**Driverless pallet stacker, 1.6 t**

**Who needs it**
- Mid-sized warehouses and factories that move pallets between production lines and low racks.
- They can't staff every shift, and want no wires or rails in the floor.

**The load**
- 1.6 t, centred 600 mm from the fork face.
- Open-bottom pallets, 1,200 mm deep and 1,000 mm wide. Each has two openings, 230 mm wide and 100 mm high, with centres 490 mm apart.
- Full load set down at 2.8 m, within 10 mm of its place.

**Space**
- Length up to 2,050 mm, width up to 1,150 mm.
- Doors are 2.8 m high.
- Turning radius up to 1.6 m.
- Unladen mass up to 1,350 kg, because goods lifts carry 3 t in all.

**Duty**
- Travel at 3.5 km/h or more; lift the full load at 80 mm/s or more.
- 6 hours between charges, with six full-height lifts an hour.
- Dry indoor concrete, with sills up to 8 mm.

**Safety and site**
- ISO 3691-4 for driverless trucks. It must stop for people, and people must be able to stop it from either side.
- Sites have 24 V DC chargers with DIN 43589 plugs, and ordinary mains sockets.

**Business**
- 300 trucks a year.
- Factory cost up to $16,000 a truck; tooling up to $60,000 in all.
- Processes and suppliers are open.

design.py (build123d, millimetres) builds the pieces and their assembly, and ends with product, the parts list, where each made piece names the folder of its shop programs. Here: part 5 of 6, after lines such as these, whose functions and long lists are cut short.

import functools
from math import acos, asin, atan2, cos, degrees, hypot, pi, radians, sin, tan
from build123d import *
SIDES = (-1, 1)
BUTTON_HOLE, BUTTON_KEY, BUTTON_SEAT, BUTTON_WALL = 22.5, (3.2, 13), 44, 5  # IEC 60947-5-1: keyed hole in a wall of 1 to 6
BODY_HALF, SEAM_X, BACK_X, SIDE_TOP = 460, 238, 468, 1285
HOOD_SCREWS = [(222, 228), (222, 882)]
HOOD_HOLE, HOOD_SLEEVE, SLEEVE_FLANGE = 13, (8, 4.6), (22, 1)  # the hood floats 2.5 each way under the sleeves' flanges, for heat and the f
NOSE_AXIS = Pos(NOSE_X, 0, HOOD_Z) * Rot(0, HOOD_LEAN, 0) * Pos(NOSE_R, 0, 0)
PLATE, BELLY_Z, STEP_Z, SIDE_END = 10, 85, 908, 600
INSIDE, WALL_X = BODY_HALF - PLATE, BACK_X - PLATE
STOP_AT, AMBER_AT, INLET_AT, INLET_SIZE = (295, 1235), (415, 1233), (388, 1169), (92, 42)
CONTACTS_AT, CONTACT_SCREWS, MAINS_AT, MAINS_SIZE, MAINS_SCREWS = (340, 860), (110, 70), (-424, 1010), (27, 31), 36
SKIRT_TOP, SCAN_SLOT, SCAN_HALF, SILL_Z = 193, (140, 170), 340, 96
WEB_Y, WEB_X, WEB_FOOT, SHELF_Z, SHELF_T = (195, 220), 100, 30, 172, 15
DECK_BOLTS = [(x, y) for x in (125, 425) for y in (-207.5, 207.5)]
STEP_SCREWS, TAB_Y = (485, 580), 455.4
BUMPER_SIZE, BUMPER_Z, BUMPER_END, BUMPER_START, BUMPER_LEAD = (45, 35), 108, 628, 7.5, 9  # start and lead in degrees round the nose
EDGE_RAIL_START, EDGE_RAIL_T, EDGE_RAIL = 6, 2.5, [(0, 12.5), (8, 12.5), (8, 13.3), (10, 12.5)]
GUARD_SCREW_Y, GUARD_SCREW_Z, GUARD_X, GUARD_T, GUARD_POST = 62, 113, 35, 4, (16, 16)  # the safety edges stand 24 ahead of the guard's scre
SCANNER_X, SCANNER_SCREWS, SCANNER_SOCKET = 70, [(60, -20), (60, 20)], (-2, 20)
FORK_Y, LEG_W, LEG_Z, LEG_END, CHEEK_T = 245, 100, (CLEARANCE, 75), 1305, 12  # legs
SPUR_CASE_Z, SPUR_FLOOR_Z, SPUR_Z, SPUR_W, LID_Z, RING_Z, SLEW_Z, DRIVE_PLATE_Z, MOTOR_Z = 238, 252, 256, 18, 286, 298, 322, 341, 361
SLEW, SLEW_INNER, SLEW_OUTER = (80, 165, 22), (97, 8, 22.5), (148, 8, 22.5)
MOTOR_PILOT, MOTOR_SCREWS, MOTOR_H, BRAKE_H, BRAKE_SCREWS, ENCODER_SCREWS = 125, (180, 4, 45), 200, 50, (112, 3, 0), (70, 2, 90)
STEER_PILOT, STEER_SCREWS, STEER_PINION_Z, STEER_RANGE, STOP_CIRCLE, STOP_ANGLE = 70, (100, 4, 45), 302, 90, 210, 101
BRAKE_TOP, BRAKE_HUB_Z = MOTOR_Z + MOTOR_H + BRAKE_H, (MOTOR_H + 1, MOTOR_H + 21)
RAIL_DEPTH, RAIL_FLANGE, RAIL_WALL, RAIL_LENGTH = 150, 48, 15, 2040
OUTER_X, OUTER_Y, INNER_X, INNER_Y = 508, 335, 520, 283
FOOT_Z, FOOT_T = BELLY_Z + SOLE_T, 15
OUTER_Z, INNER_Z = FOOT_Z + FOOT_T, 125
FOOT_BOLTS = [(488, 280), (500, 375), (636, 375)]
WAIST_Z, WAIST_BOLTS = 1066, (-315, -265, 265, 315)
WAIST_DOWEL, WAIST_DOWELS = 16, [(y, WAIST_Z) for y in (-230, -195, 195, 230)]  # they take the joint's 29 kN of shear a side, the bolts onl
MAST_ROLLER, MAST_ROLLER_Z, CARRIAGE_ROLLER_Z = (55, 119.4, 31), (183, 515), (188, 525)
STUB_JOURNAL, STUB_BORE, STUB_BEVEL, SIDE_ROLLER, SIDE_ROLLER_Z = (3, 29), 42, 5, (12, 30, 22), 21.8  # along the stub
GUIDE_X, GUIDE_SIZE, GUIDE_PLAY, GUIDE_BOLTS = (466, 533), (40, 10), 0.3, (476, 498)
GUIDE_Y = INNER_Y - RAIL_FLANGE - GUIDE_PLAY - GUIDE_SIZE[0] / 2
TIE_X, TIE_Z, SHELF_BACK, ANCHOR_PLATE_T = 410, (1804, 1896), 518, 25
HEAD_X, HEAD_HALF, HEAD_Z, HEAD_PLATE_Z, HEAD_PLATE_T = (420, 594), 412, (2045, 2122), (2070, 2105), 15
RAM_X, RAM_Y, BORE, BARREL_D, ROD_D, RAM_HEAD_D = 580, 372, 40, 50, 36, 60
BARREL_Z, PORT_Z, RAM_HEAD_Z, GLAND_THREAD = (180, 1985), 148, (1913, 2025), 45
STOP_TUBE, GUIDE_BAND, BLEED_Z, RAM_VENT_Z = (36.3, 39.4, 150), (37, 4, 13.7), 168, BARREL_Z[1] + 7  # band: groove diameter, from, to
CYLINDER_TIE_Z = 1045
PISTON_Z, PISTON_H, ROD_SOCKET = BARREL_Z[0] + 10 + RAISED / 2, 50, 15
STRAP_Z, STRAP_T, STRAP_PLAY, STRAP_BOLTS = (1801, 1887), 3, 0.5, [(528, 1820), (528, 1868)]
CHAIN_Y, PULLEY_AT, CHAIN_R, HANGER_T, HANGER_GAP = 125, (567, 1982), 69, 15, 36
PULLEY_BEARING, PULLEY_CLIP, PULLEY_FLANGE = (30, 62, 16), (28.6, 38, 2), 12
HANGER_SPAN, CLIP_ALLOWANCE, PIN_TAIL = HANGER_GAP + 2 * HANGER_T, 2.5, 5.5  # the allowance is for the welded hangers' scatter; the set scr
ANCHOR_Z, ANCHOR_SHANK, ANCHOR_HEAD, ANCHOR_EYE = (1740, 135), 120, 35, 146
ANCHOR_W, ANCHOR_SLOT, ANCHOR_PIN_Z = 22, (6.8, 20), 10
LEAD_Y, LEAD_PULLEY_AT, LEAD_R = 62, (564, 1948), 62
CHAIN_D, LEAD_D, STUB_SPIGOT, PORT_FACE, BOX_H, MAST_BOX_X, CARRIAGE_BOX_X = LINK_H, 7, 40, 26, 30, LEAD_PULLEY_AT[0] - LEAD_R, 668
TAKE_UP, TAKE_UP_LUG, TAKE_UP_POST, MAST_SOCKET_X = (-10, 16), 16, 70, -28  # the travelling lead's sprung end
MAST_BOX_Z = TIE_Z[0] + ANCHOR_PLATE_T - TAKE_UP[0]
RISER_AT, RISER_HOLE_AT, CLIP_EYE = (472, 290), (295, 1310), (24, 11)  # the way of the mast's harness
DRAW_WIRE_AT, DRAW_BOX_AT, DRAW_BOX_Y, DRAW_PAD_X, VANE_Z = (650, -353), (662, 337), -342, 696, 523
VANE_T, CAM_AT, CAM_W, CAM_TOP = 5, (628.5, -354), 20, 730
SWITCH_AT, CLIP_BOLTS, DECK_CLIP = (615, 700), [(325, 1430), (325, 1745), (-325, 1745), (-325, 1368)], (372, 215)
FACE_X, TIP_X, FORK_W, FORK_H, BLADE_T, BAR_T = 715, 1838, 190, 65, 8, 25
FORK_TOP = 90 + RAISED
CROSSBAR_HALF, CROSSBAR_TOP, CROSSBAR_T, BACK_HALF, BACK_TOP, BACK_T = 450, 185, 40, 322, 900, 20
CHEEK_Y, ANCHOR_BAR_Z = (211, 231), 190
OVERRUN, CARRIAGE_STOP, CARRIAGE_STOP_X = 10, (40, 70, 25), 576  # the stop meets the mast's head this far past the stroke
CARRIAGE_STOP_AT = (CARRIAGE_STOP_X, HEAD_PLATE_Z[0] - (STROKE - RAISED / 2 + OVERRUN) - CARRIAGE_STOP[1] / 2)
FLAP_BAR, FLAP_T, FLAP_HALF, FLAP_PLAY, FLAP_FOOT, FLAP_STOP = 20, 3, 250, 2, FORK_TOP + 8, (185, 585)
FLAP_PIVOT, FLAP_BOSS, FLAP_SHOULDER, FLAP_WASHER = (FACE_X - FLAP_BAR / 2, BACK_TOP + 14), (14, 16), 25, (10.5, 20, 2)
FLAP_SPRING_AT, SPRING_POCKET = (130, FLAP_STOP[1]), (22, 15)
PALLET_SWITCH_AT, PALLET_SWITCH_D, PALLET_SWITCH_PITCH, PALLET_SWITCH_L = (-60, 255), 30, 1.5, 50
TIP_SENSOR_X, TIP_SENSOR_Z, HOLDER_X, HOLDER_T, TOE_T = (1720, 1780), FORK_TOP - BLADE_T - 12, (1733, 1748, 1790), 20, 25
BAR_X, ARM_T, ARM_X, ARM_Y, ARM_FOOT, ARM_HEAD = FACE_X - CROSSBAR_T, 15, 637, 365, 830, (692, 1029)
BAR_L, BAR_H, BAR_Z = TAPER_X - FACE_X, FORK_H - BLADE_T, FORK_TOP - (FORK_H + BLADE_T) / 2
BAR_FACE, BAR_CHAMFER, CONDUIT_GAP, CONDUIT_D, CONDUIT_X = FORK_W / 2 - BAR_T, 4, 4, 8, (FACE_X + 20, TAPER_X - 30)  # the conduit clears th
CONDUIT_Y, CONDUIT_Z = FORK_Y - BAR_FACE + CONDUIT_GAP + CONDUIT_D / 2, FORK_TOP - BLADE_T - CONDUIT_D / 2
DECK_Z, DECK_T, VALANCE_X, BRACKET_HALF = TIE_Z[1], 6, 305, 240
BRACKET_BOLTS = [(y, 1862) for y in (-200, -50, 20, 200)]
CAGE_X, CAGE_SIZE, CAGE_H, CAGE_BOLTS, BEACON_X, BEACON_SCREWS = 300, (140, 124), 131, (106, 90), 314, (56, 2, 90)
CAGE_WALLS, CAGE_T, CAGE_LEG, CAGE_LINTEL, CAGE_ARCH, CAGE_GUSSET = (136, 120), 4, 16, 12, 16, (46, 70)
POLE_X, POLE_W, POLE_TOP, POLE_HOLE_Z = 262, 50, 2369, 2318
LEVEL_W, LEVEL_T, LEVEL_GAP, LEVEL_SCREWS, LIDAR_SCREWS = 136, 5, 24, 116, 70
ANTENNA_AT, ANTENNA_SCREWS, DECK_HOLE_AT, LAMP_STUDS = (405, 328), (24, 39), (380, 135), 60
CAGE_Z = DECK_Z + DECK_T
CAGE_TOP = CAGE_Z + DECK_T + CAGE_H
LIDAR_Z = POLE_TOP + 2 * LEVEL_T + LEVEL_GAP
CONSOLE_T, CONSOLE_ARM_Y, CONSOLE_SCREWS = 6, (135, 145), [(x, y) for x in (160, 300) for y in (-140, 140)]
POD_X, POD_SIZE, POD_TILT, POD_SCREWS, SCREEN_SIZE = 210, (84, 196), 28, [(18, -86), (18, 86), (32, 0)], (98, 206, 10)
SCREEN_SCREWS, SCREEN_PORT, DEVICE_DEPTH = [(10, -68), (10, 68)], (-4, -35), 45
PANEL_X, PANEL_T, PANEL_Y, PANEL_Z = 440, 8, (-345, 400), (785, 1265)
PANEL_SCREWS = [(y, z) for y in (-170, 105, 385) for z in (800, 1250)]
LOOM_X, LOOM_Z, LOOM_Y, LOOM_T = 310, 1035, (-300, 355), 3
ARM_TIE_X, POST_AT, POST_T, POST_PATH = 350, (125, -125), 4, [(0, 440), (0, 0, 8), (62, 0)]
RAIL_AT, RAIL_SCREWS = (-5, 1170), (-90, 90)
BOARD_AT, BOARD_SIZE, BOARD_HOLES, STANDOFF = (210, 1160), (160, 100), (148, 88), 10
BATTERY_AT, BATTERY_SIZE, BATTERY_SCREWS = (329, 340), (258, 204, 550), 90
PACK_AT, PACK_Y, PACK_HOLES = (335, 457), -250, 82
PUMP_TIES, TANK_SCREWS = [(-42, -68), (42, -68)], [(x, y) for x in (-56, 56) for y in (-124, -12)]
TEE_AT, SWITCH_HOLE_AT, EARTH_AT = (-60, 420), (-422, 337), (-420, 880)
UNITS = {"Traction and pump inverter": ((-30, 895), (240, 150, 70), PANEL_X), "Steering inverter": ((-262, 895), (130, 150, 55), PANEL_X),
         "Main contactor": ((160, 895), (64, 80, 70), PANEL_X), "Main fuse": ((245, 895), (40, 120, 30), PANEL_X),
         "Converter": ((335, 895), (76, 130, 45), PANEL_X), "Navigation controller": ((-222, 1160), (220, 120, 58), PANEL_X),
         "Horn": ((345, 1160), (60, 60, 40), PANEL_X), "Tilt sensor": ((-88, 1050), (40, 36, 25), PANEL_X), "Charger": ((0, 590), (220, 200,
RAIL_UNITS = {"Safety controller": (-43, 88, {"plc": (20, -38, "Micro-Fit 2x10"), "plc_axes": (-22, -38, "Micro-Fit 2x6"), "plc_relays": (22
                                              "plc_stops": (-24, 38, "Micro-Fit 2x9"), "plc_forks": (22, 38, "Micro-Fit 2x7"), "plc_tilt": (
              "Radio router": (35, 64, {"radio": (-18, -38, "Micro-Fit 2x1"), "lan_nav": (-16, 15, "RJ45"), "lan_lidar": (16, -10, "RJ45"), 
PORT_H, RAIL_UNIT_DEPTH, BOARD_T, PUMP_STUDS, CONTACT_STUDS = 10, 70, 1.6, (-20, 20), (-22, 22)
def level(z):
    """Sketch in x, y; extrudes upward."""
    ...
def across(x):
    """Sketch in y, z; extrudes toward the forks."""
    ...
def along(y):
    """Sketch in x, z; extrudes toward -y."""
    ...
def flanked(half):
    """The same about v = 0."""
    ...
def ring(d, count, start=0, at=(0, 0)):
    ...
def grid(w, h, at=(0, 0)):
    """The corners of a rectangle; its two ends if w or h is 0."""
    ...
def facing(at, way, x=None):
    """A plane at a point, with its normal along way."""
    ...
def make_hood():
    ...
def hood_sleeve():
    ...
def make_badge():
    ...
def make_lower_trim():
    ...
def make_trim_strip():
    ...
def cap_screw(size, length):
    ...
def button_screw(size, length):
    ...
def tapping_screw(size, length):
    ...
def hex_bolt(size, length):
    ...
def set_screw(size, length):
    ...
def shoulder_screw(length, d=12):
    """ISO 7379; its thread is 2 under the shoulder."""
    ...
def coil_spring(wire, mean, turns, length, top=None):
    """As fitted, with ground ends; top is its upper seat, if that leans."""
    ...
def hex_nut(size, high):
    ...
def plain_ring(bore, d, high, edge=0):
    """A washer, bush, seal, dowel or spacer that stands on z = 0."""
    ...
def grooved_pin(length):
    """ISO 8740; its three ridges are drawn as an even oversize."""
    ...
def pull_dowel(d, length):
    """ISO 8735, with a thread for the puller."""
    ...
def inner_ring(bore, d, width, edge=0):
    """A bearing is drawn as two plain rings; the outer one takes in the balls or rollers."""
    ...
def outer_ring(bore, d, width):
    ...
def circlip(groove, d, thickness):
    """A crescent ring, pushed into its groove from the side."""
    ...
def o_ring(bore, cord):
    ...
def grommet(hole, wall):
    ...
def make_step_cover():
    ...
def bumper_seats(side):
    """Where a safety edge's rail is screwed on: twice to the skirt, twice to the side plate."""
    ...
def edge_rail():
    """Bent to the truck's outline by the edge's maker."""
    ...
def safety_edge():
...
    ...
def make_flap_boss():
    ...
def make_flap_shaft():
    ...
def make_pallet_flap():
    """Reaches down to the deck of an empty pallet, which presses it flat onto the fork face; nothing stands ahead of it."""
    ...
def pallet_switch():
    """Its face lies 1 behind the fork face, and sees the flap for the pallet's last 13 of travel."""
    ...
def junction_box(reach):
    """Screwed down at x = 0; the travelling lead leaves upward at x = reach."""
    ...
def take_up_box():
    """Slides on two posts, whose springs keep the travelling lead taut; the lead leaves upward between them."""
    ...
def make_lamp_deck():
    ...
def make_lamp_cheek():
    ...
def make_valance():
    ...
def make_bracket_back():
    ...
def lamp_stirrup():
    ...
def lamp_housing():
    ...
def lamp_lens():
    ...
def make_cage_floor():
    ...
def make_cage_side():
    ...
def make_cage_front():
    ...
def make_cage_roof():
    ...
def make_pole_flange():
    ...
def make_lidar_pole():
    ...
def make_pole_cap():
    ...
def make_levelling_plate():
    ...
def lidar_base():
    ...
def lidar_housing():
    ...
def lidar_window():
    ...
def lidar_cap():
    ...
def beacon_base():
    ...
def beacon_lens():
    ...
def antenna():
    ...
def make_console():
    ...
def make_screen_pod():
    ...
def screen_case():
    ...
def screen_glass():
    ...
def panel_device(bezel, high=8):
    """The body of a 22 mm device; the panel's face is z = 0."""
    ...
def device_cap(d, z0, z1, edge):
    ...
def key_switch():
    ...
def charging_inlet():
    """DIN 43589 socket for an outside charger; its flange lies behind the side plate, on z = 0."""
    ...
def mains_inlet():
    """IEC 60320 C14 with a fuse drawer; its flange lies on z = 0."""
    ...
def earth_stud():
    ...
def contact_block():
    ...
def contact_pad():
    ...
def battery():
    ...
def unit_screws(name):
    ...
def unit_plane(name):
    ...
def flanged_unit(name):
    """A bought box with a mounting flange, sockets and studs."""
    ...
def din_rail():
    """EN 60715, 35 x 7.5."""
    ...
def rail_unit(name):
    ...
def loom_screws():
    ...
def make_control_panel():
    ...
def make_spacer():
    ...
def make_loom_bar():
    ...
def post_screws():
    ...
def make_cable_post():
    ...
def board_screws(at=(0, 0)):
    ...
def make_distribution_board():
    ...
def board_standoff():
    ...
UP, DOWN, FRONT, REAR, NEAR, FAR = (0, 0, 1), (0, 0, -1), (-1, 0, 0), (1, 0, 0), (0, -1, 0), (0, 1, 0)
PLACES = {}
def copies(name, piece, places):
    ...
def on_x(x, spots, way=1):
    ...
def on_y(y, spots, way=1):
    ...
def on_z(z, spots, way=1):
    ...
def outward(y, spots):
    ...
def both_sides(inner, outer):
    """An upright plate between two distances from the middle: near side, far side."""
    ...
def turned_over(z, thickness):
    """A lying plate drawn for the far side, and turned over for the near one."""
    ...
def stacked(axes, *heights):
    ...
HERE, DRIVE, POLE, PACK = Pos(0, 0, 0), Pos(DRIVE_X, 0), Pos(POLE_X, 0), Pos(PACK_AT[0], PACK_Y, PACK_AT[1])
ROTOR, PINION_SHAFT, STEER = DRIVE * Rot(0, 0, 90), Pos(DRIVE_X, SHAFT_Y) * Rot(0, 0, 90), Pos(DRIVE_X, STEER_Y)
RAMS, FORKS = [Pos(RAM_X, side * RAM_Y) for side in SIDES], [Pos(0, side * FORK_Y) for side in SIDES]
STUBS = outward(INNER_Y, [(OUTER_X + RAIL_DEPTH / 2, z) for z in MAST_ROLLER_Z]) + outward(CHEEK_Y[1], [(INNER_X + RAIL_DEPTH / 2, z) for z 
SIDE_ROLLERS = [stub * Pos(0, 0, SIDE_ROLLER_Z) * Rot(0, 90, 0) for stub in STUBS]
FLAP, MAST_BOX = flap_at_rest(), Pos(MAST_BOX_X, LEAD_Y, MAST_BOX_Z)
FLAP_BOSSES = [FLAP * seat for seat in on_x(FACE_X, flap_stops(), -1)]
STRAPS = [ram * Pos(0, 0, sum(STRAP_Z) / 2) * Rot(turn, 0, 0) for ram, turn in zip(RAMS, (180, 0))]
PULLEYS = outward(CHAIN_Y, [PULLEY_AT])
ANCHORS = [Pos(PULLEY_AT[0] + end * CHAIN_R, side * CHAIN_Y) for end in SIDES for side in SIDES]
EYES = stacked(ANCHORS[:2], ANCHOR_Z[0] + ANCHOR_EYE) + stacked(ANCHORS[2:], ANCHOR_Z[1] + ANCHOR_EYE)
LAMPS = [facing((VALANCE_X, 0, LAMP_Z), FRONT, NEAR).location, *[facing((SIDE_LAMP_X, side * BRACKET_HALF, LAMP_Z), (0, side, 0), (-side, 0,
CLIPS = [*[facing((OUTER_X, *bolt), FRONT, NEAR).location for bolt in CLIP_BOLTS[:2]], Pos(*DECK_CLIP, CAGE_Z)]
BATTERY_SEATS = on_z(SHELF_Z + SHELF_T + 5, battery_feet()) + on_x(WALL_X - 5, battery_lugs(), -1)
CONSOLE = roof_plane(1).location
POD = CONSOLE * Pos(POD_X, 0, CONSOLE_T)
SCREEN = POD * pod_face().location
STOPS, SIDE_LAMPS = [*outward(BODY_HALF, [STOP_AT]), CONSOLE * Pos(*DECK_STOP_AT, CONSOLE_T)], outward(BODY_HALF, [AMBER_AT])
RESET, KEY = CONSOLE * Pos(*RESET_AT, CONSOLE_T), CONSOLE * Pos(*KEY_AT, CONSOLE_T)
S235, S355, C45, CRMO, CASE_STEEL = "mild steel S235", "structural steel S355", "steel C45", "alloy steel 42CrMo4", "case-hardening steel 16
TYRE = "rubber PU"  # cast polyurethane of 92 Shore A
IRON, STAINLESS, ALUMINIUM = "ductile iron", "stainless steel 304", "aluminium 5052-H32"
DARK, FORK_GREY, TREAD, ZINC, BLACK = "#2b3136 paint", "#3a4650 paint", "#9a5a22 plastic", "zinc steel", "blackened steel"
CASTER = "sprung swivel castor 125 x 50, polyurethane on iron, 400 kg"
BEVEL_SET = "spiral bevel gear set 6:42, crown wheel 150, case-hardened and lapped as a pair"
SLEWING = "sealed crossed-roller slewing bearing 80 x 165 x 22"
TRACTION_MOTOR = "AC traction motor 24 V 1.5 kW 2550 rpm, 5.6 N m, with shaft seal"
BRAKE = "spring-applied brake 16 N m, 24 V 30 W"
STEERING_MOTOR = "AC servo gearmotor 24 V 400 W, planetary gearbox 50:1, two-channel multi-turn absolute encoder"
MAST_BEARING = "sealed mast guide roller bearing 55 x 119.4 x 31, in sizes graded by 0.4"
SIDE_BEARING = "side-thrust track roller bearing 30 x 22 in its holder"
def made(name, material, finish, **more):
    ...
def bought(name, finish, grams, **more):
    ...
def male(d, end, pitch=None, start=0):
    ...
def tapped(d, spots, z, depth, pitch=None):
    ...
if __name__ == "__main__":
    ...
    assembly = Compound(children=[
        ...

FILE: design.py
        *copies("Slewing bearing outer ring", slewing_ring(120.1, SLEW[1], SLEW_OUTER), stacked([DRIVE], SLEW_Z)),  # Slewing bearing outer ring
        *copies("Ring gear screw", cap_screw(6, 50), [DRIVE * seat for seat in on_z(LID_Z, ring(*SLEW_INNER), -1)]),  # Ring gear screw
        *copies("Slewing screw", cap_screw(6, 25), [DRIVE * seat for seat in on_z(MOTOR_Z - 7, ring(*SLEW_OUTER))]),  # Slewing screw
        *copies("Steering lug pin", grooved_pin(35), [DRIVE * Pos(STOP_CIRCLE / 2, 0, RING_Z + 1)]),  # Steering lug pin
        *copies("Steering stop pin", grooved_pin(35), [DRIVE * seat for seat in on_z(MOTOR_Z - 37, steering_stops())]),  # Steering stop pin
        *copies("Drive plate", make_drive_plate(), stacked([DRIVE], DRIVE_PLATE_Z)),  # Drive plate
        *copies("Drive plate bolt", cap_screw(12, 40), on_z(MOTOR_Z, DECK_BOLTS)),  # Drive plate bolt
        *copies("Traction motor stator", traction_stator(), stacked([DRIVE], MOTOR_Z)),  # Traction motor stator
        *copies("Traction motor rotor", traction_rotor(), stacked([ROTOR], MOTOR_Z)),  # Traction motor rotor
        *copies("Motor pinion", make_motor_pinion(), stacked([ROTOR], SPUR_Z)),  # Motor pinion
        *copies("Motor pinion circlip", circlip(15.2, 21, 1), stacked([ROTOR], SPUR_Z - 1)),  # Motor pinion circlip

        *copies("Motor screw", cap_screw(8, 30), [DRIVE * seat for seat in on_z(MOTOR_Z + 12, ring(*MOTOR_SCREWS))]),  # Motor screw
        *copies("Traction brake", traction_brake(), stacked([DRIVE], MOTOR_Z + MOTOR_H)),  # Traction brake
        *copies("Brake hub", brake_hub(), stacked([ROTOR], MOTOR_Z)),  # Brake hub
        *copies("Brake hub circlip", circlip(19, 26, 1.2), stacked([ROTOR], MOTOR_Z + BRAKE_HUB_Z[1])),  # Brake hub circlip
        *copies("Brake screw", cap_screw(6, 60), [DRIVE * seat for seat in on_z(BRAKE_TOP, ring(*BRAKE_SCREWS))]),  # Brake screw
        *copies("Traction encoder", traction_encoder(), stacked([DRIVE], BRAKE_TOP)),  # Traction encoder
        *copies("Encoder screw", cap_screw(4, 10), [DRIVE * seat for seat in on_z(BRAKE_TOP + 3, ring(*ENCODER_SCREWS))]),  # Encoder screw
        *copies("Steering gearmotor", steering_motor(), stacked([STEER], MOTOR_Z)),  # Steering gearmotor
        *copies("Steering output shaft", steering_shaft(), stacked([STEER], MOTOR_Z)),  # Steering output shaft
        *copies("Steering pinion", make_steering_pinion(), stacked([STEER], STEER_PINION_Z)),  # Steering pinion
        *copies("Steering pinion circlip", circlip(19, 26, 1.2), stacked([STEER], STEER_PINION_Z - 1.2)),  # Steering pinion circlip
        *copies("Steering motor screw", cap_screw(6, 25), [STEER * seat for seat in on_z(MOTOR_Z + 12, ring(*STEER_SCREWS))]),  # Steering motor screw
        *copies("Near outer rail", make_near_outer_rail(), [Pos(OUTER_X + RAIL_DEPTH / 2, -OUTER_Y, OUTER_Z)]),  # Near outer rail
        *copies("Far outer rail", make_far_outer_rail(), [Pos(OUTER_X + RAIL_DEPTH / 2, OUTER_Y, OUTER_Z) * Rot(0, 0, 180)]),  # Far outer rail
        *copies("Mast foot", make_mast_foot(), turned_over(FOOT_Z, FOOT_T)),  # Mast foot
        *copies("Waist tie", make_waist_tie(), [Pos((BACK_X + OUTER_X) / 2, 0, WAIST_Z) * Plane.XZ.location]),  # Waist tie
        *copies("Upper tie", make_upper_tie(), [HERE]),  # Upper tie
        *copies("Anchor shelf", make_anchor_shelf(), [level(TIE_Z[0])]),  # Anchor shelf
        *copies("Mast foot bolt", cap_screw(12, 30), on_z(OUTER_Z + 2.5, flanked(FOOT_BOLTS))),  # Mast foot bolt
        *copies("Mast foot washer", plain_ring(13, 24, 2.5), on_z(OUTER_Z, flanked(FOOT_BOLTS))),  # Mast foot washer
        *copies("Waist bolt", hex_bolt(12, 40), on_x(WALL_X - 2.5, [(y, WAIST_Z) for y in WAIST_BOLTS], -1)),  # Waist bolt
        *copies("Waist washer", plain_ring(13, 24, 2.5), on_x(WALL_X, [(y, WAIST_Z) for y in WAIST_BOLTS], -1)),  # Waist washer
        *copies("Waist dowel", pull_dowel(WAIST_DOWEL, OUTER_X - WALL_X), on_x(OUTER_X, WAIST_DOWELS, -1)),  # Waist dowel
        *copies("Mast guide", make_mast_guide(), on_x(GUIDE_X[0], grid(2 * GUIDE_Y, 0, (0, TIE_Z[0] + ANCHOR_PLATE_T + GUIDE_SIZE[1] / 2)))),  # Mast guide
        *copies("Mast guide bolt", hex_bolt(8, 25), on_z(TIE_Z[0] + ANCHOR_PLATE_T + GUIDE_SIZE[1], guide_bolts())),  # Mast guide bolt
        *copies("Near inner rail", make_near_inner_rail(), [Pos(INNER_X + RAIL_DEPTH / 2, -INNER_Y, INNER_Z)]),  # Near inner rail
        *copies("Far inner rail", make_far_inner_rail(), [Pos(INNER_X + RAIL_DEPTH / 2, INNER_Y, INNER_Z) * Rot(0, 0, 180)]),  # Far inner rail
        *copies("Lower tie", make_lower_tie(), on_x(INNER_X, [(0, INNER_Z + 40)])),  # Lower tie
        *copies("Head plate", make_head_plate(), [level(z) for z in HEAD_PLATE_Z]),  # Head plate
        *copies("Head band", make_head_band(), [HERE]),  # Head band
        *copies("Head web", make_head_web(), [level(HEAD_PLATE_Z[0] + HEAD_PLATE_T)]),  # Head web
        *copies("Head spacer", make_head_spacer(), stacked(RAMS, HEAD_PLATE_Z[0] + HEAD_PLATE_T)),  # Head spacer
        *copies("Pulley hanger", make_pulley_hanger(), [Pos(0, side * CHAIN_Y) * plane.location for side in SIDES for plane in both_sides(HANGER_GAP / 2, HANGER_GAP / 2 + HANGER_T)]),  # Pulley hanger
        *copies("Roller stub", make_roller_stub(), STUBS),  # Roller stub
        *copies("Mast roller shim", plain_ring(STUB_BORE + 0.2, 52, 1), stacked(STUBS, STUB_JOURNAL[1])),  # Mast roller shim
        *copies("Mast roller inner ring", inner_ring(*MAST_ROLLER[:2], STUB_JOURNAL[1] - STUB_JOURNAL[0]), stacked(STUBS, STUB_JOURNAL[0])),  # Mast roller inner ring
        *copies("Mast roller", mast_roller(), stacked(STUBS, STUB_JOURNAL[0])),  # Mast roller
        *copies("Side roller holder", side_roller_holder(), STUBS),  # Side roller holder
        *copies("Side roller", side_roller(), SIDE_ROLLERS),  # Side roller
        *copies("Chain pulley", make_chain_pulley(), PULLEYS),  # Chain pulley
        *copies("Pulley bearing inner ring", inner_ring(*PULLEY_BEARING), stacked(PULLEYS, -17, 1)),  # Pulley bearing inner ring
        *copies("Pulley bearing outer ring", outer_ring(*PULLEY_BEARING), stacked(PULLEYS, -17, 1)),  # Pulley bearing outer ring
        *copies("Pulley shim", plain_ring(30.1, 42, 1), stacked(PULLEYS, -HANGER_GAP / 2, HANGER_GAP / 2 - 1)),  # Pulley shim
        *copies("Pulley pin", make_pulley_pin(), stacked(PULLEYS, HANGER_GAP / 2 + HANGER_T)),  # Pulley pin
        *copies("Pulley pin circlip", circlip(*PULLEY_CLIP), stacked(PULLEYS, -HANGER_SPAN / 2 - CLIP_ALLOWANCE - PULLEY_CLIP[2] - 0.2)),  # Pulley pin circlip
        *copies("Pulley pin set screw", set_screw(6, 16), on_x(PULLEY_AT[0] + 30.99, grid(2 * CHAIN_Y + HANGER_GAP + HANGER_T, 0, (0, PULLEY_AT[1])))),  # Pulley pin set screw
        *copies("Lead pulley", make_lead_pulley(), on_y(LEAD_Y, [LEAD_PULLEY_AT])),  # Lead pulley
        *copies("Lead pulley screw", shoulder_screw(40), on_y(LEAD_Y + 28, [LEAD_PULLEY_AT], -1)),  # Lead pulley screw
        *copies("Lead pulley washer", plain_ring(10.5, 20, 2), on_y(LEAD_Y + 28, [LEAD_PULLEY_AT])),  # Lead pulley washer
        *copies("Chain anchor", make_chain_anchor(), stacked(ANCHORS[:2], ANCHOR_Z[0]) + stacked(ANCHORS[2:], ANCHOR_Z[1])),  # Chain anchor
        *copies("Chain end link", chain_link(), EYES),  # Chain end link
        *copies("Chain pin", chain_pin(), [eye * along(-ANCHOR_W / 2).location for eye in EYES]),  # Chain pin
        *copies("Chain pin circlip", circlip(6, 12, 0.7), [eye * along(ANCHOR_W / 2 + 0.92).location for eye in EYES]),  # Chain pin circlip
        *copies("Anchor nut", hex_nut(16, 14.8), stacked(ANCHORS[:2], TIE_Z[0] - 14.8) + stacked(ANCHORS[2:], ANCHOR_BAR_Z - 14.8)),  # Anchor nut
        *copies("Anchor lock nut", hex_nut(16, 8), stacked(ANCHORS[:2], TIE_Z[0] + ANCHOR_PLATE_T) + stacked(ANCHORS[2:], ANCHOR_BAR_Z + ANCHOR_PLATE_T)),  # Anchor lock nut
        *copies("Anchor jam nut", hex_nut(16, 8), stacked(PLACES["Anchor nut"], -8)),  # Anchor jam nut
        *copies("Anchor safety pin", plain_ring(2.4, 4, 26), [anchor * along(13).location * Pos(0, ANCHOR_PIN_Z) for anchor in PLACES["Chain anchor"]]),  # Anchor safety pin
        *copies("Cylinder base", make_cylinder_base(), stacked(RAMS, OUTER_Z)),  # Cylinder base
        *copies("Cylinder barrel", make_cylinder_barrel(), stacked(RAMS, BARREL_Z[0])),  # Cylinder barrel
        *copies("Cylinder head", make_cylinder_head(), stacked(RAMS, RAM_HEAD_Z[0])),  # Cylinder head
        *copies("Cylinder gland", make_cylinder_gland(), stacked(RAMS, RAM_HEAD_Z[1])),  # Cylinder gland
        *copies("Rod wiper", plain_ring(ROD_D, 44, 5), stacked(RAMS, RAM_HEAD_Z[1] + 3)),  # Rod wiper
        *copies("Piston rod", make_piston_rod(), stacked(RAMS, PISTON_Z + PISTON_H - ROD_SOCKET)),  # Piston rod
        *copies("Piston", make_piston(), stacked(RAMS, PISTON_Z)),  # Piston
        *copies("Seal keeper", make_seal_keeper(), stacked(RAMS, PISTON_Z)),  # Seal keeper
        *copies("Guide band", plain_ring(GUIDE_BAND[0], BORE - 0.06, GUIDE_BAND[2] - GUIDE_BAND[1] - 0.2), stacked(RAMS, PISTON_Z + GUIDE_BAND[1] + 0.1)),  # Guide band
        *copies("Stop tube", make_stop_tube(), stacked(RAMS, PISTON_Z + PISTON_H)),  # Stop tube
        *copies("Bleed screw", bleed_screw(), on_x(RAM_X + RAM_HEAD_D / 2, grid(2 * RAM_Y, 0, (0, BLEED_Z)))),  # Bleed screw
        *copies("Vent filter", vent_filter(), on_x(RAM_X + RAM_HEAD_D / 2, grid(2 * RAM_Y, 0, (0, RAM_VENT_Z)))),  # Vent filter
        *copies("Cylinder cable tie", cable_tie(), stacked(RAMS[:1], CYLINDER_TIE_Z)),  # Cylinder cable tie
        *copies("Piston seal", plain_ring(29.3, BORE + 0.4, 7), stacked(RAMS, PISTON_Z + 18.5)),  # Piston seal
        *copies("Piston O-ring", o_ring(17, 2), stacked(RAMS, PISTON_Z + 18.75)),  # Piston O-ring
        *copies("Piston screw seal", plain_ring(12.7, 18, 1.5), stacked(RAMS, PISTON_Z + 12.5)),  # Piston screw seal
        *copies("Piston screw, thread lock", cap_screw(12, 40), on_z(PISTON_Z + 12.5, grid(0, 2 * RAM_Y, (RAM_X, 0)), -1)),  # Piston screw, thread lock
        *copies("Rod bolt", cap_screw(12, 70), stacked(RAMS, HEAD_PLATE_Z[1] + HEAD_PLATE_T)),  # Rod bolt
        *copies("Cylinder strap", make_cylinder_strap(), STRAPS),  # Cylinder strap
        *copies("Cylinder saddle", make_cylinder_saddle(), STRAPS),  # Cylinder saddle
        *copies("Cylinder set screw", set_screw(6, 16), outward(RAM_Y + 26, [(RAM_X, FOOT_Z + FOOT_T / 2)])),  # Cylinder set screw
        *copies("Strap washer", plain_ring(10.5, 20, 2), outward(OUTER_Y + STRAP_T, STRAP_BOLTS)),  # Strap washer
        *copies("Strap bolt", hex_bolt(10, 16), stacked(PLACES["Strap washer"], 2)),  # Strap bolt
        *copies("Hose-burst valve", burst_valve(), [facing((RAM_X - PORT_FACE, side * RAM_Y, PORT_Z), FRONT, UP) for side in SIDES]),  # Hose-burst valve
        *copies("Bulkhead tee", bulkhead_tee(), on_x(BACK_X, [TEE_AT])),  # Bulkhead tee
        *copies("Tee nut", panel_nut(20, 27, 8), on_x(WALL_X, [TEE_AT], -1)),  # Tee nut
        *copies("Power pack manifold", pack_manifold(), [PACK]),  # Power pack manifold
        *copies("Oil tank", pack_tank(), [PACK]),  # Oil tank
        *copies("Pump motor", pump_motor(), [PACK]),  # Pump motor
        *copies("Pump motor tie bolt", cap_screw(6, 180), [PACK * seat for seat in on_z(189, PUMP_TIES)]),  # Pump motor tie bolt
        *copies("Tank screw", cap_screw(6, 50), [PACK * seat for seat in on_z(19, TANK_SCREWS)]),  # Tank screw
        *copies("Power pack bolt", cap_screw(10, 25), on_y(PACK_Y + PLATE, grid(PACK_HOLES, 0, PACK_AT))),  # Power pack bolt
        *copies("Crossbar", make_crossbar(), [across(BAR_X)]),  # Crossbar
        *copies("Carriage plate", make_carriage_plate(), [across(FACE_X - BACK_T)]),  # Carriage plate
        *copies("Carriage cheek", make_carriage_cheek(), both_sides(*CHEEK_Y)),  # Carriage cheek
        *copies("Anchor bar", make_anchor_bar(), [level(ANCHOR_BAR_Z)]),  # Anchor bar
        *copies("Carriage stop", make_carriage_stop(), [seat for side in SIDES for seat in on_y(side * CHEEK_Y[0], [CARRIAGE_STOP_AT], -side)]),  # Carriage stop
        *copies("Carriage stop bolt", hex_bolt(10, 40), [stop * seat for stop in PLACES["Carriage stop"] for seat in on_z(CARRIAGE_STOP[2], carriage_stop_bolts())]),  # Carriage stop bolt
        *copies("Fork bar", make_fork_bar(), [fork * seat for fork in FORKS for side in SIDES for seat in on_y(side * BAR_FACE, [(FACE_X, BAR_Z)], -side)]),  # Fork bar
        *copies("Fork blade", make_fork_blade(), stacked(FORKS, FORK_TOP - BLADE_T)),  # Fork blade
        *copies("Fork nose", make_fork_nose(), [fork * nose_plane(side).location for fork in FORKS for side in SIDES]),  # Fork nose
        *copies("Fork toe", make_fork_toe(), stacked(FORKS, FORK_TOP - BLADE_T - TOE_T)),  # Fork toe
        *copies("Fork conduit", make_fork_conduit(), on_x(CONDUIT_X[0], grid(2 * CONDUIT_Y, 0, (0, CONDUIT_Z)))),  # Fork conduit
        *copies("Sensor holder", make_sensor_holder(), FORKS),  # Sensor holder
        *copies("Fork tip sensor", tip_sensor(), on_x(HOLDER_X[0], grid(2 * FORK_Y, 0, (0, TIP_SENSOR_Z)), -1)),  # Fork tip sensor
        *copies("Tip screw", button_screw(5, 16), [fork * seat.location for fork in FORKS for seat in tip_screw_seats()]),  # Tip screw
        *copies("Switch vane", make_switch_vane(), [level(VANE_Z)]),  # Switch vane
        *copies("Switch cam", make_switch_cam(), [Pos(*CAM_AT, VANE_Z + VANE_T)]),  # Switch cam
        *copies("Encoder pad", make_encoder_pad(), [Pos(DRAW_PAD_X, -BACK_HALF - 10, DRAW_BOX_AT[1])]),  # Encoder pad
        *copies("Arm bracket", make_arm_bracket(), turned_over(ARM_FOOT + 6, BACK_T)),  # Arm bracket
        *copies("Buffer arm", make_buffer_arm(), both_sides(ARM_Y, ARM_Y + ARM_T)),  # Buffer arm
        *copies("Load buffer", load_buffer(), [seat for side in SIDES for seat in on_y(side * ARM_Y, [ARM_HEAD], -side)]),  # Load buffer
        *copies("Buffer bolt", hex_bolt(8, 25), outward(ARM_Y + ARM_T, [ARM_HEAD])),  # Buffer bolt
        *copies("Flap lug", make_flap_lug(), both_sides(FLAP_HALF + FLAP_PLAY, FLAP_HALF + FLAP_PLAY + ARM_T)),  # Flap lug
        *copies("Flap shaft", make_flap_shaft(), [FLAP * seat for seat in on_y(0, [FLAP_PIVOT])]),  # Flap shaft
        *copies("Pallet flap", make_pallet_flap(), [FLAP * across(FACE_X).location]),  # Pallet flap
        *copies("Flap boss", make_flap_boss(), FLAP_BOSSES),  # Flap boss
        *copies("Flap pivot screw", shoulder_screw(20), outward(FLAP_HALF, [FLAP_PIVOT])),  # Flap pivot screw
        *copies("Flap shim", plain_ring(12.1, 18, 1.5), outward(FLAP_HALF, [FLAP_PIVOT])),  # Flap shim
        *copies("Flap stop screw, thread lock", shoulder_screw(FLAP_SHOULDER, 10), stacked(FLAP_BOSSES, FLAP_BOSS[1])),  # Flap stop screw, thread lock
        *copies("Flap stop washer", plain_ring(*FLAP_WASHER), stacked(FLAP_BOSSES, FLAP_BOSS[1] + FLAP_SHOULDER - FLAP_WASHER[2])),  # Flap stop washer
        *copies("Flap spring", flap_spring(), on_x(FACE_X - SPRING_POCKET[1], flap_springs())),  # Flap spring
        *copies("Pallet sensor", pallet_switch(), on_x(FACE_X - BACK_T, [PALLET_SWITCH_AT], -1)),  # Pallet sensor
        *copies("Carriage junction box", junction_box(LEAD_PULLEY_AT[0] + LEAD_R - CARRIAGE_BOX_X), [Pos(CARRIAGE_BOX_X, LEAD_Y, ANCHOR_BAR_Z + ANCHOR_PLATE_T)]),  # Carriage junction box
        *copies("Mast junction box", take_up_box(), [MAST_BOX]),  # Mast junction box
        *copies("Take-up post", shoulder_screw(TAKE_UP_POST, 8), on_z(MAST_BOX_Z + TAKE_UP[0], box_screws(MAST_BOX_X))),  # Take-up post
        *copies("Take-up spring", coil_spring(1, 11.5, 10, TAKE_UP_POST + TAKE_UP[0] - TAKE_UP_LUG), on_z(MAST_BOX_Z + TAKE_UP_LUG, box_screws(MAST_BOX_X))),  # Take-up spring
        *copies("Junction box screw", cap_screw(5, 12), on_z(ANCHOR_BAR_Z + ANCHOR_PLATE_T + 4, box_screws(CARRIAGE_BOX_X))),  # Junction box screw
        *copies("Height encoder", draw_wire_encoder(), on_y(DRAW_BOX_Y, [DRAW_BOX_AT], -1)),  # Height encoder
        *copies("Height encoder screw", cap_screw(5, 12), on_y(DRAW_BOX_Y - 4, draw_box_screws(), -1)),  # Height encoder screw
        *copies("Draw-wire end", wire_eye(), on_z(OUTER_Z, [DRAW_WIRE_AT])),  # Draw-wire end
        *copies("Mast switch", mast_switch(), on_y(-OUTER_Y, [SWITCH_AT], -1)),  # Mast switch
        *copies("Mast switch screw", cap_screw(5, 12), on_y(-OUTER_Y - 4, grid(0, 40, SWITCH_AT), -1)),  # Mast switch screw
        *copies("Cable clip", cable_clip(), CLIPS),  # Cable clip
        *copies("Clip bolt", hex_bolt(6, 8), stacked(CLIPS, 2) + on_x(OUTER_X, CLIP_BOLTS[2:], -1)),  # Clip bolt
        *copies("Lamp deck", make_lamp_deck(), [level(DECK_Z)]),  # Lamp deck
        *copies("Lamp cheek", make_lamp_cheek(), both_sides(BRACKET_HALF - DECK_T, BRACKET_HALF)),  # Lamp cheek
        *copies("Valance", make_valance(), [across(VALANCE_X)]),  # Valance
        *copies("Bracket back", make_bracket_back(), [across(TIE_X - DECK_T)]),  # Bracket back
        *copies("Bracket bolt", cap_screw(6, 16), on_x(TIE_X + PLATE, BRACKET_BOLTS)),  # Bracket bolt
        *copies("Lamp stirrup", lamp_stirrup(), LAMPS),  # Lamp stirrup
        *copies("Blue lamp", lamp_housing(), LAMPS),  # Blue lamp
        *copies("Blue lamp lens", lamp_lens(), LAMPS),  # Blue lamp lens
        *copies("Lamp nut", hex_nut(12, 6), [lamp * seat for lamp in LAMPS for seat in on_z(-DECK_T, grid(LAMP_STUDS, 0), -1)]),  # Lamp nut
        *copies("Cage floor", make_cage_floor(), [level(CAGE_Z)]),  # Cage floor
        *copies("Cage side", make_cage_side(), [Pos(CAGE_X, 0, CAGE_Z + DECK_T) * side.location for side in both_sides(CAGE_WALLS[1] / 2 - CAGE_T, CAGE_WALLS[1] / 2)]),  # Cage side
        *copies("Cage front", make_cage_front(), on_x(CAGE_X - CAGE_WALLS[0] / 2, [(0, CAGE_Z + DECK_T)])),  # Cage front
        *copies("Cage roof", make_cage_roof(), [level(CAGE_TOP)]),  # Cage roof
        *copies("Cage bolt", hex_bolt(6, 12), on_z(CAGE_Z + DECK_T, grid(*CAGE_BOLTS, (CAGE_X, 0)))),  # Cage bolt
        *copies("Beacon", beacon_base(), [Pos(BEACON_X, 0, CAGE_Z + DECK_T)]),  # Beacon
        *copies("Beacon lens", beacon_lens(), [Pos(BEACON_X, 0, CAGE_Z + DECK_T)]),  # Beacon lens
        *copies("Beacon screw", cap_screw(5, 12), on_z(CAGE_Z, ring(*BEACON_SCREWS, (BEACON_X + 20, 0)), -1)),  # Beacon screw
        *copies("Pole flange", make_pole_flange(), [level(CAGE_TOP + DECK_T)]),  # Pole flange
        *copies("Lidar pole", make_lidar_pole(), stacked([POLE], CAGE_TOP + 2 * DECK_T)),  # Lidar pole
        *copies("Pole cap", make_pole_cap(), stacked([POLE], POLE_TOP)),  # Pole cap
        *copies("Pole bolt", hex_bolt(6, 12), on_z(CAGE_TOP + 2 * DECK_T, grid(*CAGE_BOLTS, (CAGE_X, 0)))),  # Pole bolt
        *copies("Levelling plate", make_levelling_plate(), stacked([POLE], LIDAR_Z - LEVEL_T)),  # Levelling plate
        *copies("Levelling screw", hex_bolt(6, 45), [POLE * seat for seat in on_z(LIDAR_Z, grid(LEVEL_SCREWS, LEVEL_SCREWS))]),  # Levelling screw
        *copies("Levelling nut", hex_nut(6, 5.2), [POLE * seat for z in (LIDAR_Z - LEVEL_T, POLE_TOP + LEVEL_T + 5.2, POLE_TOP) for seat in on_z(z, grid(LEVEL_SCREWS, LEVEL_SCREWS), -1)]),  # Levelling nut
        *copies("Lidar base", lidar_base(), stacked([POLE], LIDAR_Z)),  # Lidar base
        *copies("Lidar housing", lidar_housing(), stacked([POLE], LIDAR_Z)),  # Lidar housing
        *copies("Lidar window", lidar_window(), stacked([POLE], LIDAR_Z)),  # Lidar window
        *copies("Lidar cap", lidar_cap(), stacked([POLE], LIDAR_Z)),  # Lidar cap
        *copies("Lidar screw", cap_screw(5, 12), [POLE * seat for seat in on_z(LIDAR_Z - LEVEL_T, grid(LIDAR_SCREWS, LIDAR_SCREWS), -1)]),  # Lidar screw
        *copies("Antenna", antenna(), on_z(CAGE_Z, grid(0, 2 * ANTENNA_AT[1], (ANTENNA_AT[0], 0)))),  # Antenna
        *copies("Antenna screw", cap_screw(5, 8), on_z(CAGE_Z + 3, [(ANTENNA_AT[0] + x, side * ANTENNA_AT[1]) for side in SIDES for x in ANTENNA_SCREWS])),  # Antenna screw
        *copies("Safety edge rail", edge_rail(), turned_over(0, 2 * BUMPER_Z)),  # Safety edge rail
        *copies("Safety edge", safety_edge(), turned_over(0, 2 * BUMPER_Z)),  # Safety edge
        *copies("Bumper screw", button_screw(6, 10), [seat.offset(EDGE_RAIL_T) for side in SIDES for seat in bumper_seats(side)]),  # Bumper screw

        *copies("Obstacle scanner", obstacle_scanner(), [Pos(SCANNER_X, 0, SILL_Z + 4)]),  # Obstacle scanner
        *copies("Obstacle scanner window", scanner_window(), [Pos(SCANNER_X, 0, SILL_Z + 4)]),  # Obstacle scanner window
        *copies("Scanner screw", cap_screw(4, 10), on_z(SILL_Z, SCANNER_SCREWS, -1)),  # Scanner screw
        *copies("Scanner guard", make_scanner_guard(), [across(GUARD_X)]),  # Scanner guard
        *copies("Guard screw", button_screw(8, 16), on_x(GUARD_X, grid(2 * GUARD_SCREW_Y, 0, (0, GUARD_SCREW_Z)), -1)),  # Guard screw
        *copies("Step cover", make_step_cover(), turned_over(STEP_Z, 3)),  # Step cover
        *copies("Step screw", button_screw(5, 12), on_z(STEP_Z + 3, flanked([(x, BODY_HALF - PLATE / 2) for x in STEP_SCREWS]))),  # Step screw
        *copies("Battery", battery(), [Pos(*BATTERY_AT, SHELF_Z + SHELF_T)]),  # Battery
        *copies("Battery screw", cap_screw(8, 16), stacked(BATTERY_SEATS, 1.6)),  # Battery screw
        *copies("Battery washer", plain_ring(8.4, 16, 1.6), BATTERY_SEATS),  # Battery washer
        *copies("Charger", flanged_unit("Charger"), [unit_plane("Charger")]),  # Charger
        *copies("Charger screw", cap_screw(5, 12), on_x(WALL_X - 5, unit_screws("Charger"), -1)),  # Charger screw
        *copies("Control panel", make_control_panel(), [across(PANEL_X)]),  # Control panel
        *copies("Panel spacer", make_spacer(), on_x(WALL_X, PANEL_SCREWS, -1)),  # Panel spacer
        *copies("Panel screw", cap_screw(8, 30), on_x(PANEL_X - 1.6, PANEL_SCREWS, -1)),  # Panel screw
        *copies("Panel washer", plain_ring(8.4, 16, 1.6), on_x(PANEL_X, PANEL_SCREWS, -1)),  # Panel washer
        *copies("Traction and pump inverter", flanged_unit("Traction and pump inverter"), [unit_plane("Traction and pump inverter")]),  # Traction and pump inverter
        *copies("Steering inverter", flanged_unit("Steering inverter"), [unit_plane("Steering inverter")]),  # Steering inverter
        *copies("Main contactor", flanged_unit("Main contactor"), [unit_plane("Main contactor")]),  # Main contactor
        *copies("Main fuse", flanged_unit("Main fuse"), [unit_plane("Main fuse")]),  # Main fuse
        *copies("Converter", flanged_unit("Converter"), [unit_plane("Converter")]),  # Converter
        *copies("Navigation controller", flanged_unit("Navigation controller"), [unit_plane("Navigation controller")]),  # Navigation controller
        *copies("Horn", flanged_unit("Horn"), [unit_plane("Horn")]),  # Horn
        *copies("Tilt sensor", flanged_unit("Tilt sensor"), [unit_plane("Tilt sensor")]),  # Tilt sensor
        *copies("Unit screw", cap_screw(5, 12), on_x(PANEL_X - 5, [spot for name in UNITS if name != "Charger" for spot in unit_screws(name)], -1)),  # Unit screw
        *copies("DIN rail", din_rail(), [facing((PANEL_X, *RAIL_AT), FRONT, NEAR)]),  # DIN rail
        *copies("Rail screw", cap_screw(5, 8), on_x(PANEL_X - 1, [(RAIL_AT[0] + y, RAIL_AT[1]) for y in RAIL_SCREWS], -1)),  # Rail screw
        *copies("Safety controller", rail_unit("Safety controller"), [facing((PANEL_X, RAIL_UNITS["Safety controller"][0], RAIL_AT[1]), FRONT, NEAR)]),  # Safety controller
        *copies("Radio router", rail_unit("Radio router"), [facing((PANEL_X, RAIL_UNITS["Radio router"][0], RAIL_AT[1]), FRONT, NEAR)]),  # Radio router
        *copies("Distribution board", make_distribution_board(), [facing((PANEL_X - STANDOFF, *BOARD_AT), FRONT, NEAR)]),  # Distribution board
        *copies("Board standoff", board_standoff(), on_x(PANEL_X, board_screws(BOARD_AT), -1)),  # Board standoff
        *copies("Board screw", cap_screw(3, 6), on_x(PANEL_X - STANDOFF - BOARD_T, board_screws(BOARD_AT), -1)),  # Board screw
        *copies("Loom bar", make_loom_bar(), [level(LOOM_Z)]),  # Loom bar
        *copies("Loom bar screw", cap_screw(5, 12), on_x(PANEL_X - LOOM_T, loom_screws(), -1)),  # Loom bar screw
        *copies("Cable post", make_cable_post(), [Pos(*POST_AT, MOTOR_Z)]),  # Cable post
        *copies("Cable post screw", cap_screw(6, 16), on_z(MOTOR_Z + 4, post_screws())),  # Cable post screw
        *copies("Bulkhead grommet", grommet(20, PLATE), on_x(WALL_X, [SWITCH_HOLE_AT])),  # Bulkhead grommet
        *copies("Riser grommet", grommet(46, PLATE), on_x(WALL_X, [RISER_HOLE_AT])),  # Riser grommet
        *copies("Deck grommet", grommet(24, DECK_T), on_z(DECK_Z, [DECK_HOLE_AT])),  # Deck grommet
        *copies("Pole grommet", grommet(24, 3), on_x(POLE_X + POLE_W / 2 - 3, [(0, POLE_HOLE_Z)])),  # Pole grommet
        *copies("Console", make_console(), [CONSOLE]),  # Console
        *copies("Console screw", button_screw(5, 16), [CONSOLE * seat for seat in on_z(CONSOLE_T, CONSOLE_SCREWS)]),  # Console screw
        *copies("Screen pod", make_screen_pod(), [POD]),  # Screen pod
        *copies("Pod screw", tapping_screw(4.2, 16), [POD * seat for seat in on_z(-CONSOLE_T, POD_SCREWS, -1)]),  # Pod screw
        *copies("Screen", screen_case(), [SCREEN]),  # Screen
        *copies("Screen glass", screen_glass(), [SCREEN]),  # Screen glass
        *copies("Screen screw", cap_screw(4, 8), [SCREEN * seat for seat in on_z(-3, SCREEN_SCREWS, -1)]),  # Screen screw
        *copies("Emergency stop button", panel_device(28, 18), STOPS),  # Emergency stop button
        *copies("Emergency stop mushroom", device_cap(40, 18, 34, 3), STOPS),  # Emergency stop mushroom
        *copies("Side lamp", panel_device(50, 4), SIDE_LAMPS),  # Side lamp
        *copies("Side lamp lens", device_cap(38, 4, 14, 7), SIDE_LAMPS),  # Side lamp lens
        *copies("Reset button", panel_device(29, 14), [RESET]),  # Reset button
        *copies("Reset button cap", device_cap(23, 14, 26, 1), [RESET]),  # Reset button cap
        *copies("Key switch", key_switch(), [KEY]),  # Key switch
        *copies("Device nut", panel_nut(22, 27, 5), [place * Pos(0, 0, -wall) * Rot(180, 0, 0) for wall, places in ((BUTTON_WALL, STOPS[:2] + SIDE_LAMPS), (CONSOLE_T, [STOPS[2], RESET, KEY])) for place in places]),  # Device nut
        *copies("Charging inlet", charging_inlet(), on_y(-INSIDE, [INLET_AT], -1)),  # Charging inlet
        *copies("Inlet screw", cap_screw(5, 12), on_y(4 - INSIDE, grid(0, 62, INLET_AT))),  # Inlet screw
        *copies("Mains inlet", mains_inlet(), on_x(BACK_X, [MAINS_AT])),  # Mains inlet
        *copies("Mains inlet screw", cap_screw(3, 10), on_x(BACK_X + 3, grid(MAINS_SCREWS, 0, MAINS_AT))),  # Mains inlet screw
        *copies("Earth stud", earth_stud(), on_x(WALL_X, [EARTH_AT], -1)),  # Earth stud
        *copies("Charging contact block", contact_block(), on_y(BODY_HALF, [CONTACTS_AT])),  # Charging contact block
        *copies("Charging contact", contact_pad(), on_y(BODY_HALF + 14, [(CONTACTS_AT[0] + x, CONTACTS_AT[1]) for x in CONTACT_STUDS])),  # Charging contact
        *copies("Contact screw", cap_screw(6, 25), on_y(BODY_HALF + 14, grid(*CONTACT_SCREWS, CONTACTS_AT))),  # Contact screw
        *copies("Hood", make_hood(), [HERE]),  # Hood
        *copies("Badge", make_badge(), [NOSE_AXIS]),  # Badge
        *copies("Lower trim", make_lower_trim(), [NOSE_AXIS]),  # Lower trim
        *copies("Trim strip", make_trim_strip(), [NOSE_AXIS]),  # Trim strip
        *copies("Hood sleeve", hood_sleeve(), outward(TAB_Y, HOOD_SCREWS)),  # Hood sleeve
        *copies("Hood screw", button_screw(6, 12), stacked(PLACES["Hood sleeve"], HOOD_SLEEVE[1] + SLEEVE_FLANGE[1])),  # Hood screw
    ])

    product = {
        "name": "Autonomous pallet stacker forklift robot, 1.6 t",
        "yearly": 300,
        "pieces": {
            "Base beam": made("base_beam", S355, DARK),
            "Sole plate": made("sole_plate", S355, DARK),
            "Bulkhead": made("bulkhead", S355, DARK),
            "Near side plate": made("near_side_plate", S235, DARK),
            "Far side plate": made("far_side_plate", S235, DARK),
            "Drive web": made("drive_web", S355, DARK),
            "Caster shelf": made("caster_shelf", S235, DARK),
            "Skirt": made("skirt", S235, DARK),
            "Hood tab": made("hood_tab", S235, DARK),
            "Pack bracket": made("pack_bracket", S235, DARK),
            "Console arm": made("console_arm", S235, DARK),
            "Scanner shelf": made("scanner_shelf", S235, DARK),
            "Slot baffle": made("slot_baffle", S235, DARK),
            "Guard post": made("guard_post", S235, DARK),
            "Leg": made("leg", S355, DARK),
            "Leg cheek": made("leg_cheek", S355, DARK),
            "Rocker": made("rocker", S355, ZINC),
            "Rocker bush": bought("wrapped PTFE-lined plain bush 20 x 23 x 12", "bronze", 9),
            "Bogie pin": made("bogie_pin", CRMO, BLACK),
            "Bogie pin set screw": bought("dog-point set screw ISO 4028 M6 x 20", BLACK, 3, threads=[male(6, 20, start=3.8)]),
            "Bogie stop pin": bought("hardened pull dowel pin ISO 8735, 12 x 24", "steel", 18),
            "Roller axle": made("roller_axle", CRMO, BLACK),
            "Axle set screw": bought("dog-point set screw ISO 4028 M6 x 12", BLACK, 1.7, threads=[male(6, 12, start=3.8)]),
            "Roller core": made("roller_core", S355, BLACK),
            "Roller tyre": made("roller_tyre", TYRE, TREAD),
            "Roller bearing inner ring": {"bought": "BEARING 6204"},
            "Roller bearing outer ring": {"bought": "BEARING 6204"},
            "Roller shim": bought("support ring DIN 988 20 x 28 x 2", "steel", 5),
            "Caster plate": bought(CASTER, ZINC, 1100),
            "Caster fork": bought(CASTER, ZINC, 1900),
            "Caster wheel": bought(CASTER, "black paint", 1500),
            "Caster tyre": bought(CASTER, TREAD, 270, material="rubber"),
            "Caster bolt": {"bought": "ISO4762 M10x20"},
            "Bevel case": made("bevel_case", IRON, DARK),
            "Bevel cover": made("bevel_cover", IRON, DARK),
            "Cover seal": bought("O-ring 150 x 2 NBR", "black rubber", 2, material="rubber NBR"),
            "Cover screw": {"bought": "ISO4762 M6x20"},
            "Oil plug": bought("magnetic oil plug M10 with bonded seal", ZINC, 16, threads=[male(10, -10)]),
            "Wheel shaft": made("wheel_shaft", CRMO, BLACK),
            "Wheel shaft seal": bought("radial shaft seal 42 x 62 x 7 NBR", "black rubber", 18, material="rubber NBR"),
            "Wheel bearing inner ring": bought("tapered roller bearing 32007 X, 35 x 62 x 18", "steel", 72),
            "Wheel bearing outer ring": bought("tapered roller bearing 32007 X, 35 x 62 x 18", "steel", 152),
            "Crown shim": bought("shim ring DIN 988 35 x 45 x 1", "steel", 5),
            "Crown spacer": made("crown_spacer", C45, BLACK),
            "Cover cap": bought("press-in sealing cap 62 x 7 NBR", "black rubber", 25, material="rubber NBR"),
            "Wheel key": bought("parallel key DIN 6885 B 10 x 8 x 40", "steel", 25),
            "Crown wheel": bought(BEVEL_SET, "steel", 2250),
            "Bevel pinion": bought(BEVEL_SET, "steel", 290, threads=tapped(8, [(0, 0)], SPUR_Z + SPUR_W - 0.5, -20)),
            "Wheel shaft washer": bought("shaft end washer 10.5 x 42 x 4", "steel", 40),
            "Wheel shaft bolt, thread lock": {"bought": "ISO4017 M10x25", "finish": ZINC},
            "Wheel hub": made("wheel_hub", IRON, "black paint"),
            "Drive tyre": made("drive_tyre", TYRE, TREAD),
            "Wheel screw": {"bought": "ISO4762 M10x30"},
            "Pinion bearing inner ring": bought("tapered roller bearing 32004 X, 20 x 42 x 15", "steel", 38),
            "Pinion bearing outer ring": bought("tapered roller bearing 32004 X, 20 x 42 x 15", "steel", 60),
            "Cup spacer": made("cup_spacer", C45, BLACK),
            "Cone spacer": made("cone_spacer", C45, BLACK),
            "Pinion shim": bought("shim ring 39 x 42 x 0.5", "steel", 0.7),
            "Gear spacer": made("gear_spacer", C45, BLACK),
            "Spur gear key": bought("parallel key DIN 6885 B 6 x 6 x 16", "steel", 4),
            "Spur gear": made("spur_gear", CASE_STEEL, "steel"),
            "Spur gear washer": bought("shaft end washer 8.4 x 28 x 3", "steel", 13),
            "Spur gear bolt, thread lock": {"bought": "ISO4017 M8x20", "finish": ZINC},
            "Spur case": made("spur_case", IRON, DARK),
            "Case dowel": {"bought": "ISO2338 6x20"},
            "Case screw": {"bought": "ISO4762 M8x20"},
            "Gearbox lid": made("gearbox_lid", S355, DARK),
            "Filler plug": bought("oil filler plug M10 with breather", "brass", 15, threads=[male(10, -10)]),
            "Lid screw": {"bought": "ISO4762 M6x60"},
            "Lid washer": {"bought": "ISO7089 M6"},
            "Ring gear": made("ring_gear", CRMO, BLACK),
            "Slewing bearing inner ring": bought(SLEWING, "steel", 1000, threads=tapped(6, ring(*SLEW_INNER), 0, SLEW[2])),
            "Slewing bearing outer ring": bought(SLEWING, "steel", 1600, threads=tapped(6, ring(*SLEW_OUTER), 0, SLEW[2])),
            "Ring gear screw": {"bought": "ISO4762 M6x50"},
            "Slewing screw": {"bought": "ISO4762 M6x25"},
            "Steering lug pin": bought("grooved pin ISO 8740, 12 x 35", "steel", 31),
            "Steering stop pin": bought("grooved pin ISO 8740, 12 x 35", "steel", 31),
            "Drive plate": made("drive_plate", S355, DARK),
            "Drive plate bolt": {"bought": "ISO4762 M12x40"},
            "Traction motor stator": bought(TRACTION_MOTOR, "aluminium", 12500, threads=tapped(6, ring(*BRAKE_SCREWS), MOTOR_H, -14)),
            "Traction motor rotor": bought(TRACTION_MOTOR, "steel", 6500),
            "Motor pinion": made("motor_pinion", CASE_STEEL, "steel"),
            "Motor pinion circlip": bought("crescent circlip for a 16 mm shaft, 1 thick", BLACK, 0.9),
            "Motor screw": {"bought": "ISO4762 M8x30"},
            "Traction brake": bought(BRAKE, "black paint", 2850, threads=tapped(4, ring(*ENCODER_SCREWS), BRAKE_H, -10)),
            "Brake hub": bought(BRAKE, "steel", 145),
            "Brake hub circlip": bought("crescent circlip for a 20 mm shaft, 1.2 thick", BLACK, 1.5),
            "Brake screw": {"bought": "ISO4762 M6x60"},
            "Traction encoder": bought("hollow-shaft incremental safety encoder, two channels of 1024 lines", "aluminium", 200),
            "Encoder screw": {"bought": "ISO4762 M4x10"},
            "Steering gearmotor": bought(STEERING_MOTOR, "black paint", 5200),
            "Steering output shaft": bought(STEERING_MOTOR, "steel", 350),
            "Steering pinion": made("steering_pinion", CASE_STEEL, "steel"),
            "Steering pinion circlip": bought("crescent circlip for a 20 mm shaft, 1.2 thick", BLACK, 1.5),
            "Steering motor screw": {"bought": "ISO4762 M6x25"},
            "Near outer rail": made("near_outer_rail", S355, DARK),
            "Far outer rail": made("far_outer_rail", S355, DARK),
            "Mast foot": made("mast_foot", S355, DARK),
            "Waist tie": made("waist_tie", S235, DARK),
            "Upper tie": made("upper_tie", S235, DARK),
            "Anchor shelf": made("anchor_shelf", S355, DARK),
            "Mast foot bolt": {"bought": "ISO4762 M12x30"},
            "Mast foot washer": {"bought": "ISO7089 M12"},
            "Waist bolt": {"bought": "ISO4017 M12x40", "finish": ZINC},
            "Waist washer": {"bought": "ISO7089 M12"},
            "Waist dowel": bought("hardened pull dowel pin ISO 8735, 16 x 50", "steel", 75),
            "Mast guide": made("mast_guide", "phosphor bronze", "bronze"),
            "Mast guide bolt": {"bought": "ISO4017 M8x25", "finish": ZINC},
            "Near inner rail": made("near_inner_rail", S355, DARK),
            "Far inner rail": made("far_inner_rail", S355, DARK),
            "Lower tie": made("lower_tie", S235, DARK),
            "Head plate": made("head_plate", S355, DARK),
            "Head band": made("head_band", S355, DARK),
            "Head web": made("head_web", S355, DARK),
            "Head spacer": made("head_spacer", S235, DARK),
            "Pulley hanger": made("pulley_hanger", S355, DARK),
            "Roller stub": made("roller_stub", S355, DARK),
            "Mast roller shim": bought("shim ring DIN 988 42 x 52 x 1", "steel", 6),
            "Mast roller inner ring": bought(MAST_BEARING, "steel", 165),
            "Mast roller": bought(MAST_BEARING, "steel", 1850),
            "Side roller holder": bought(SIDE_BEARING, "steel", 200),
            "Side roller": bought(SIDE_BEARING, "steel", 100),
            "Chain pulley": made("chain_pulley", C45, BLACK),
            "Pulley bearing inner ring": bought("sealed ball bearing 6206-2RS, 30 x 62 x 16", "steel", 58),
            "Pulley bearing outer ring": bought("sealed ball bearing 6206-2RS, 30 x 62 x 16", "steel", 142),
            "Pulley shim": bought("shim ring DIN 988 30 x 42 x 1", "steel", 5),
            "Pulley pin": made("pulley_pin", CRMO, BLACK),
            "Pulley pin circlip": bought("crescent circlip for a 30 mm shaft, 2 thick", BLACK, 5),
            "Pulley pin set screw": {"bought": "ISO4026 M6x16"},
            "Lead pulley": made("lead_pulley", "acetal (POM)", "black plastic"),
            "Lead pulley screw": bought("shoulder screw ISO 7379 12 x 40, M10", BLACK, 58, threads=[male(10, -16)]),
            "Lead pulley washer": {"bought": "ISO7089 M10"},
            "Chain anchor": made("chain_anchor", CRMO, BLACK),
            "Chain end link": bought("end link of a BL622 leaf chain, 49 kN", BLACK, 42),
            "Chain pin": bought("hardened anchor pin 7.94 for BL622", "steel", 12),
            "Chain pin circlip": bought("crescent circlip for a 6 mm groove, 0.7 thick", BLACK, 0.3),
            "Anchor nut": {"bought": "ISO4032 M16", "finish": ZINC},
            "Anchor lock nut": {"bought": "ISO4035 M16"},
            "Anchor jam nut": {"bought": "ISO4035 M16"},
